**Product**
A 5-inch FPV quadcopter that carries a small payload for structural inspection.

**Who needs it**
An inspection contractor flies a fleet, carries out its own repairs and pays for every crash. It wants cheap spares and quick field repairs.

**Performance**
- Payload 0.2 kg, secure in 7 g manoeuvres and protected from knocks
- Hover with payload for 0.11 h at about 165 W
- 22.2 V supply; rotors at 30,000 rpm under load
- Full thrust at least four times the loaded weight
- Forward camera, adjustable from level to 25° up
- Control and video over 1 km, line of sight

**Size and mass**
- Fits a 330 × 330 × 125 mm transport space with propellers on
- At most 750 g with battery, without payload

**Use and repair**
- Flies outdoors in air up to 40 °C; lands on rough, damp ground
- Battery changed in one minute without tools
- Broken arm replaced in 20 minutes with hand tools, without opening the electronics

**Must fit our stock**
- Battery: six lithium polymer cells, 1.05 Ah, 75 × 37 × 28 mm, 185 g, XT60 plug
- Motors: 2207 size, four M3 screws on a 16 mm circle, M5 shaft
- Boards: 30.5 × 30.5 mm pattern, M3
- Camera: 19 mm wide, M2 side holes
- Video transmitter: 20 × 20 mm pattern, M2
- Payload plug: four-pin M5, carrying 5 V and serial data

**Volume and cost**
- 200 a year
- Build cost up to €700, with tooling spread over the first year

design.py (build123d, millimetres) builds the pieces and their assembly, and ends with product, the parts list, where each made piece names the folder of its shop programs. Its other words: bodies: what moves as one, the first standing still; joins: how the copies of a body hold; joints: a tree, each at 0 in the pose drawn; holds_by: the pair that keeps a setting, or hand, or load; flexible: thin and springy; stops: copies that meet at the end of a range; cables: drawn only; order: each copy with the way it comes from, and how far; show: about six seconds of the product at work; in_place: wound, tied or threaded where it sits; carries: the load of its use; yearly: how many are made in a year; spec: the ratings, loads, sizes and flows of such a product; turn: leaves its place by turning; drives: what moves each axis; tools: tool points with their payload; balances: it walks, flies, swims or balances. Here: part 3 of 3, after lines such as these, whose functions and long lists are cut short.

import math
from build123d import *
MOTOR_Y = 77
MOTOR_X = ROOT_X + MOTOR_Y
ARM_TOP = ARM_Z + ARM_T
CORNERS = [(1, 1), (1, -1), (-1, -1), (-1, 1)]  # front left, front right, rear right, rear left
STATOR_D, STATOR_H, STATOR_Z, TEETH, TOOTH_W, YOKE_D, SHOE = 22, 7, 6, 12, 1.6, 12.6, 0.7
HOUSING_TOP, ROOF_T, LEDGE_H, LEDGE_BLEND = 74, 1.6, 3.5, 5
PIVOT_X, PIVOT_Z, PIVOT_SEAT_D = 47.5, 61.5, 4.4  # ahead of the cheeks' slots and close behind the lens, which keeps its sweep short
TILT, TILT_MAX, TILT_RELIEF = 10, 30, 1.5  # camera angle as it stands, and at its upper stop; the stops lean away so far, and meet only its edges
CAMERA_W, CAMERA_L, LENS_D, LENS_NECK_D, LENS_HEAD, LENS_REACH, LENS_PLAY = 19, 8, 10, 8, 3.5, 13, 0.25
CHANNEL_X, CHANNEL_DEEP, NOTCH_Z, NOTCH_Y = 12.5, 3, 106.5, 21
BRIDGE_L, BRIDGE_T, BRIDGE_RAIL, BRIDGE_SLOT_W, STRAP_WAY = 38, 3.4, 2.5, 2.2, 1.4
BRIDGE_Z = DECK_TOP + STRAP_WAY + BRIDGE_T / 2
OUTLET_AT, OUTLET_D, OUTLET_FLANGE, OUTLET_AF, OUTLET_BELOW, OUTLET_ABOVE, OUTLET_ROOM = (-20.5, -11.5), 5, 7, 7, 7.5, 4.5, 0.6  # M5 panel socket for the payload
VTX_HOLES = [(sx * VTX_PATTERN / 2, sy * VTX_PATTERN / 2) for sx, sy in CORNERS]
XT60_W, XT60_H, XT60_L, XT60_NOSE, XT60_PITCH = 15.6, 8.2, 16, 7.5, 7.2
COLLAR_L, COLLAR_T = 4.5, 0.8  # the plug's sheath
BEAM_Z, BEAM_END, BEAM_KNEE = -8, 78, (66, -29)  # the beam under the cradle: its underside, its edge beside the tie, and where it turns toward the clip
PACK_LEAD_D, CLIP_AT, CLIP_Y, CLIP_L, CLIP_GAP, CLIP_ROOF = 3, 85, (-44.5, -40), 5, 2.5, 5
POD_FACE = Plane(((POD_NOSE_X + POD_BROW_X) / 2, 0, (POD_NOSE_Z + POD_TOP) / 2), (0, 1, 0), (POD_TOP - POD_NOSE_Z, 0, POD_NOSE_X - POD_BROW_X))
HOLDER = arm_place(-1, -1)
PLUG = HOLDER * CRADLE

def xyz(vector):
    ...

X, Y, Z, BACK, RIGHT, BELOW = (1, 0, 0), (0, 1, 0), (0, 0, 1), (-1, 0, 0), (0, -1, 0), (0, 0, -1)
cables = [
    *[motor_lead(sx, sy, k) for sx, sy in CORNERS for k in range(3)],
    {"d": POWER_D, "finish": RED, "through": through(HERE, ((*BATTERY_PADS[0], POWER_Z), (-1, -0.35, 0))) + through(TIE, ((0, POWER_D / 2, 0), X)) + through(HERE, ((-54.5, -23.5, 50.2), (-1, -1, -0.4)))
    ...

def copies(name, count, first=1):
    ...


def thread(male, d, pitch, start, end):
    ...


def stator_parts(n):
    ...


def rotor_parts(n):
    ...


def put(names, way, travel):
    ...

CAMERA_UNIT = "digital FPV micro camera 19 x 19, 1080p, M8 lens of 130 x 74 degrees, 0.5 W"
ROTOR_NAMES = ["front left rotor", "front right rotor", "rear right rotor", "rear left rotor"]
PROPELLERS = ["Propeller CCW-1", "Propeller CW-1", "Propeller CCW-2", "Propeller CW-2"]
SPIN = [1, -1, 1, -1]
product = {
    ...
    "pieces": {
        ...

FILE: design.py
        "Payload outlet": {"bought": "circular panel socket M5 x 0.5, 4 pins, 60 V, 1 A, with leads", "material": "brass", "finish": "nickel", "grams": 1.4, "threads": [thread(True, OUTLET_D, 0.5, (0, 0, 0), (0, 0, -OUTLET_BELOW))]},
        "Outlet nut": {"bought": "panel nut M5 x 0.5, 7 across flats", "material": "brass", "finish": "nickel", "grams": 0.4, "threads": [thread(False, OUTLET_D, 0.5, (0, 0, 0), (0, 0, 2))]},
        "Antenna plug": {"bought": "U.FL coaxial plug, on the antenna's lead", "material": "brass", "finish": "brass", "grams": 0.05},
        "Camera plug": {"bought": "keyed micro-coaxial plug, 20 ways, on the camera's lead of 130", "material": "PA6", "finish": "black plastic", "grams": 0.1},
        "Camera": {"bought": CAMERA_UNIT, "material": "ABS", "finish": "#1b1b1c plastic", "grams": 7,
                   "threads": [thread(False, 2, 0.4, (0, s * CAMERA_W / 2, 0), (0, s * (CAMERA_W / 2 - 4.5), 0)) for s in (1, -1)]},
        "Camera lens": {"bought": CAMERA_UNIT, "material": "glass", "finish": "#454b58 plastic", "grams": 0.1},
        "Video transmitter": {"bought": "digital video transmitter 5.8 GHz, 7 to 25 V, 4 W, with heat sink, 20 x 20 M2", "material": "aluminium", "finish": "aluminium", "grams": 10,
                              "threads": [thread(False, 2, 0.4, (x, y, 0), (x, y, -5)) for x, y in VTX_HOLES]},
        "Receiver": {"bought": "radio control receiver 2.4 GHz, 5 V, 0.3 W, in heat-shrink", "material": "FR4", "finish": "#25324a plastic", "grams": 0.7},
        "Receiver tape": {"bought": "double-sided foam tape, 1 thick", "material": "foam", "finish": "grey foam", "grams": 0.02},
        "Video antenna": {"bought": "sleeve dipole antenna 5.8 GHz, U.FL lead", "material": "PVC", "finish": "black plastic", "grams": 0.7},
        "Control antenna": {"bought": "stub antenna 2.4 GHz, U.FL lead", "material": "PVC", "finish": "black plastic", "grams": 0.7},
        "Battery": {"bought": "lithium polymer battery pack 6S, 22.2 V, 1.05 Ah, 140 C, with balance lead", "material": "lithium polymer", "finish": "#d9d8d2 plastic", "grams": 185},
        "Balance plug": {"bought": "JST XH plug, 7 ways, on the pack's balance lead", "material": "PA6", "finish": "#efe9d8 plastic", "grams": 0.6},
        "Power plug": {"bought": "XT60 connector pair, 60 A", "material": "PA6", "finish": "#1d1d1e plastic", "grams": 3.6},
        "Battery plug": {"bought": "XT60 connector pair, 60 A", "material": "PA6", "finish": "#1d1d1e plastic", "grams": 3.6},
    },
    "bodies": {
        "frame": ["Lower plate-1"],
        **{name: [*rotor_parts(n), PROPELLERS[n - 1], f"Propeller nut-{n}"] for n, name in enumerate(ROTOR_NAMES, 1)},
        "camera": ["Camera-1", "Camera lens-1", *copies("Camera screw", 2)],
    },
    "joins": [
        *[[part, "Upper plate-1", "press"] for part in copies("Press nut", 6) + copies("Stack stud", 4)],
        *[[nut, "Deck-1", "press"] for nut in copies("Press nut", 4, 7)],
        *[[dowel, "Arm key-1", "press"] for dowel in copies("Key pin", 2)],
        *[[part, "Battery bay-1", "press"] for part in copies("Bay insert", 4)],  # knurled, and set with heat
        *[[part, "Upper housing-1", "press"] for part in copies("Case insert", 2)],  # knurled, and set with heat
        *[[f"Tape band-{k + 1}", f"{part}-{k // 2 + 1}", "glue"] for k in range(8) for part in ("Arm", "Lead cover")],
        *[[part, "Speed controller-1", "solder"] for part in ("Bulk capacitor-1", "Ribbon socket-1")],
        *[[part, "Flight controller-1", "solder"] for part in ("USB socket-1", "Ribbon socket-2", "Receiver socket-1", "Video socket-1", "Payload socket-1")],
        *[[f"{name} plug-{n}", f"{name} socket-{n}", "press"] for name, n in (("Ribbon", 1), ("Ribbon", 2), ("Receiver", 1), ("Video", 1), ("Payload", 1))],  # a friction lock, which a hand undoes
        ["Camera plug-1", "Video transmitter-1", "press"], ["Antenna plug-1", "Video transmitter-1", "press"], ["Antenna plug-2", "Receiver-1", "press"],  # the same
        ["Receiver tape-1", "Deck-1", "glue"], ["Receiver-1", "Receiver tape-1", "glue"], ["Battery pad-1", "Battery bay-1", "glue"],
        *[[pad, "Upper plate-1", "glue"] for pad in copies("Controller thermal pad", 2)], ["Transmitter thermal pad-1", "Deck-1", "glue"],  # by their tacky face
        *[[pad, "Upper housing-1", "glue"] for pad in copies("Payload pad", 2)],
        ["Video antenna-1", "Antenna mast-1", "glue"], ["Control antenna-1", "Antenna mast-2", "glue"],  # with silicone, which lets a broken one be pulled
        ["Battery tray-1", "Battery bay-1", "snap"],
        ["Battery strap-1", "Battery tray-1", "tie"], ["Battery strap-1", "Battery-1", "tie"], ["Payload strap-1", "Upper housing-1", "tie"],
        ["Cable tie-1", "Upper housing-1", "tie"], ["Plug tie-1", "Plug holder-1", "tie"], ["Plug tie-1", "Power plug-1", "tie"],
    ],
    "joints": [
        *[{"name": name, "type": "hinge", "on": "frame", "moves": name, "at": [sx * MOTOR_X, sy * MOTOR_Y, ARM_TOP + STATOR_Z], "axis": [0, 0, 1]} for name, (sx, sy) in zip(ROTOR_NAMES, CORNERS)],
        {"name": "camera tilt", "type": "hinge", "on": "frame", "moves": "camera", "at": [PIVOT_X, 0, PIVOT_Z], "axis": [0, -1, 0], "range": [-TILT, TILT_MAX - TILT], "holds_by": ["Camera screw-1", "Upper housing-1"]},
    ],
    "stops": [{"joint": "camera tilt", "at": at, "between": ["Camera-1", "Upper housing-1"]} for at in (-TILT, TILT_MAX - TILT)],
    # 5.1 mN m/A: 15 A lasting, 35 A peak; 30,000 rpm under load
    "drives": [{"joint": name, "by": [f"Motor stator-{n}", f"Motor bell-{n}"], "rated": 0.075, "peak": 0.18, "speed": 180000, "brake": False} for n, name in enumerate(ROTOR_NAMES, 1)],
    "tools": [{"on": "Payload case-1", "at": [0, 0, (HOUSING_TOP + NOTCH_Z) / 2], "payload_kg": 0.2}],
    "carries": [{"on": ["Upper housing-1"], "newtons": 14}],  # the payload at 7 g, under full thrust
    "balances": True,
    "cables": cables,
    "order": [
        {"put": ["Lower plate-1"]},
        {"group": "key", "steps": [{"put": ["Arm key-1"]}, put(copies("Key pin", 2), Z, 15)]},
        put(["@key"], Z, 20),
        {"group": "upper plate", "steps": [{"put": ["Upper plate-1"]}, put(copies("Press nut", 6), Z, 10), put(copies("Stack stud", 4), BELOW, 30)]},
        put(["@upper plate"], Z, 20),
        put(copies("Key screw", 2), BELOW, 20),  # half a turn short of tight until the arms are in
        # each arm slides into its socket, where the plates hold it while its screw goes in
        *[step for n, (sx, sy) in enumerate(CORNERS, 1) for step in (put([f"Arm-{n}"], (sx, sy, 0), 40), put([f"Root screw-{n}"], BELOW, 25))],
        *[step for n in range(1, 5) for step in (put([f"Standoff-{n}"], Z, 30), put([f"Standoff screw-{n}"], BELOW, 25))],
        *[put([*stator_parts(n), *rotor_parts(n)], Z, 40) for n in range(1, 5)],
        put(copies("Motor screw", 16), BELOW, 20),
        {"group": "bay", "steps": [{"put": ["Battery bay-1"]}, put(copies("Bay insert", 4), Z, 10), {"put": ["Battery pad-1"], "path": [[-5, 0, 0], [0, 0, 40]]}]},
        put(["@bay"], BELOW, 40),
        put(copies("Bay screw", 4), Z, 40),
        put(copies("Stack spacer", 4) + copies("Controller thermal pad", 2), Z, 30),
        # the soft grommets are buttoned into the boards' holes
        {"group": "speed controller", "steps": [{"put": ["Speed controller-1"]}, put(["Bulk capacitor-1", "Ribbon socket-1"], Z, 15), put(copies("Grommet", 4), Z, 10), put(["Ribbon plug-1"], X, 10)]},
        put(["@speed controller"], Z, 40),  # with the motor leads, and the power leads and their plug, soldered on
        *[put([f"Lead cover-{n}"], Z, 20) for n in range(1, 5)],
        {"put": copies("Tape band", 8), "in_place": "wound"},
        put(["Plug holder-1"], BELOW, 20),
        put(copies("Holder screw", 2), BELOW, 15),
        {"group": "flight controller", "steps": [{"put": ["Flight controller-1"]}, put(["USB socket-1", "Ribbon socket-2", "Receiver socket-1", "Video socket-1", "Payload socket-1"], Z, 10), put(copies("Grommet", 4, 5), Z, 10)]},
        put(["@flight controller"], Z, 30),
        put(copies("Stack nut", 4), Z, 20),
        {"group": "deck", "steps": [
            {"put": ["Deck-1"]},
            put([*copies("Press nut", 4, 7), "Transmitter thermal pad-1", "Receiver tape-1"], BELOW, 15),
            put(["Payload outlet-1"], Z, 15),
            put(["Outlet nut-1"], BELOW, 15),
            put(["Video transmitter-1", "Receiver-1"], BELOW, 15),
            put(copies("Transmitter screw", 4), Z, 15),
            put(copies("Antenna plug", 2), BELOW, 10)]},  # the antennas then hang outside the deck on their leads
        put(["@deck"], Z, 20),
        put(copies("Deck screw", 4), Z, 40),
        # these plugs go in through the open sides, with the deck fast and the housing still off
        put(["Ribbon plug-2", "Receiver plug-1"], X, 20),
        put(["Video plug-1"], BACK, 25),
        put(["Payload plug-1"], RIGHT, 20),
        {"group": "housing", "steps": [
            {"put": ["Upper housing-1"]},
            put(copies("Case insert", 2) + copies("Payload pad", 2), Z, 10),
            {"put": ["Payload strap-1"], "in_place": "tied"},  # through the roof's slots, while its underside is open
            {"put": ["Camera-1", "Camera lens-1"], "turn": {"at": [PIVOT_X, 0, PIVOT_Z], "axis": [0, 1, 0], "angle": TILT - 0.5}, "path": [[-12, 0, 0], [0, 0, -1.05], [-28, 0, 0], [0, 0, -45]]},
            put(["Camera screw-1"], Y, 30),
            put(["Camera screw-2"], RIGHT, 30),
            put(["Lens bezel-1"], tuple(POD_FACE.z_dir), 10),
            put(copies("Bezel screw", 2), tuple(POD_FACE.z_dir), 15)]},
        put(["Camera plug-1"], X, 25),  # on its long lead, from the housing that lies on the front arms
        put(["@housing"], Z, 70),  # its two slits pass over the antennas' leads
        put(copies("Housing screw", 4), Z, 20),
        # each lead is laid into its mast's slit, the antenna is set in the socket, and the mast is screwed to its pad
        *[step for n, (name, way) in enumerate((("Video antenna-1", BACK), ("Control antenna-1", Y)), 1) for step in (
            {"group": f"mast {n}", "steps": [{"put": [f"Antenna mast-{n}"]}, put([name], Z, 10)]}, put([f"@mast {n}"], way, 10), put(copies("Mast screw", 2, 2 * n - 1), way, 25))],
        {"put": ["Cable tie-1"], "in_place": "tied"},
        put(["Payload case-1"], Z, 40),
        put(copies("Case screw", 2), Z, 50),
        {"group": "battery", "steps": [{"put": ["Battery tray-1"]}, put(["Battery-1"], Z, 40), {"put": ["Battery strap-1"], "in_place": "tied"}]},
        put(["@battery"], BACK, 90),
        # these plugs come on their leads; the XT60 is joined last of all, just before a flight
        put(["Balance plug-1"], BACK, 40),
        {"put": ["Power plug-1", "Battery plug-1"], "path": [xyz((PLUG * Pos(0, 0, 6)).position - PLUG.position), [0, 0, 40]]},
        {"put": ["Plug tie-1"], "in_place": "tied"},
        *[put([name], Z, 20) for name in PROPELLERS],
        put(copies("Propeller nut", 4), Z, 15),
    ],
    "show": [
        {"move": {"camera tilt": -TILT}, "seconds": 0.6},
        {"move": {"camera tilt": TILT_MAX - TILT}, "seconds": 0.9},
        {"move": {name: 360 * way for name, way in zip(ROTOR_NAMES, SPIN)}, "seconds": 1.5},
        {"move": {name: 3240 * way for name, way in zip(ROTOR_NAMES, SPIN)}, "seconds": 3, "steady": True},
    ],
    "spec": {"grams": 650, "volts": 22.2, "watts": 165, "run_hours": 0.11, "use": "outdoor", "rpm": 30000,
             "loads": [
                 *[{"on": f"Motor base-{n}", "newtons": 16.5, "way": [0, 0, 1], "at": [sx * MOTOR_X, sy * MOTOR_Y, ARM_TOP]} for n, (sx, sy) in enumerate(CORNERS, 1)],  # peak thrust
                 # the payload's strap at 60 N, twice a hand's cinch, pulls up and inward at each end of the bridge
                 *[{"on": "Upper housing-1", "newtons": 85, "way": [0, -s, 1], "at": [0, s * BRIDGE_L / 2, BRIDGE_Z]} for s in (1, -1)],
                 {"on": "Plug holder-1", "newtons": 15, "way": list(BELOW), "at": xyz((HOLDER * Pos(CLIP_AT + CLIP_L / 2, sum(CLIP_Y) / 2, BEAM_Z)).position)},  # a tug at the pack's leads
                 {"on": "Plug holder-1", "newtons": 40, "way": xyz((PLUG * Pos(1, 0, 0)).position - PLUG.position), "at": xyz((PLUG * Pos(COLLAR_L, 0, -XT60_H / 2)).position)},  # unplugging
             ]},
}
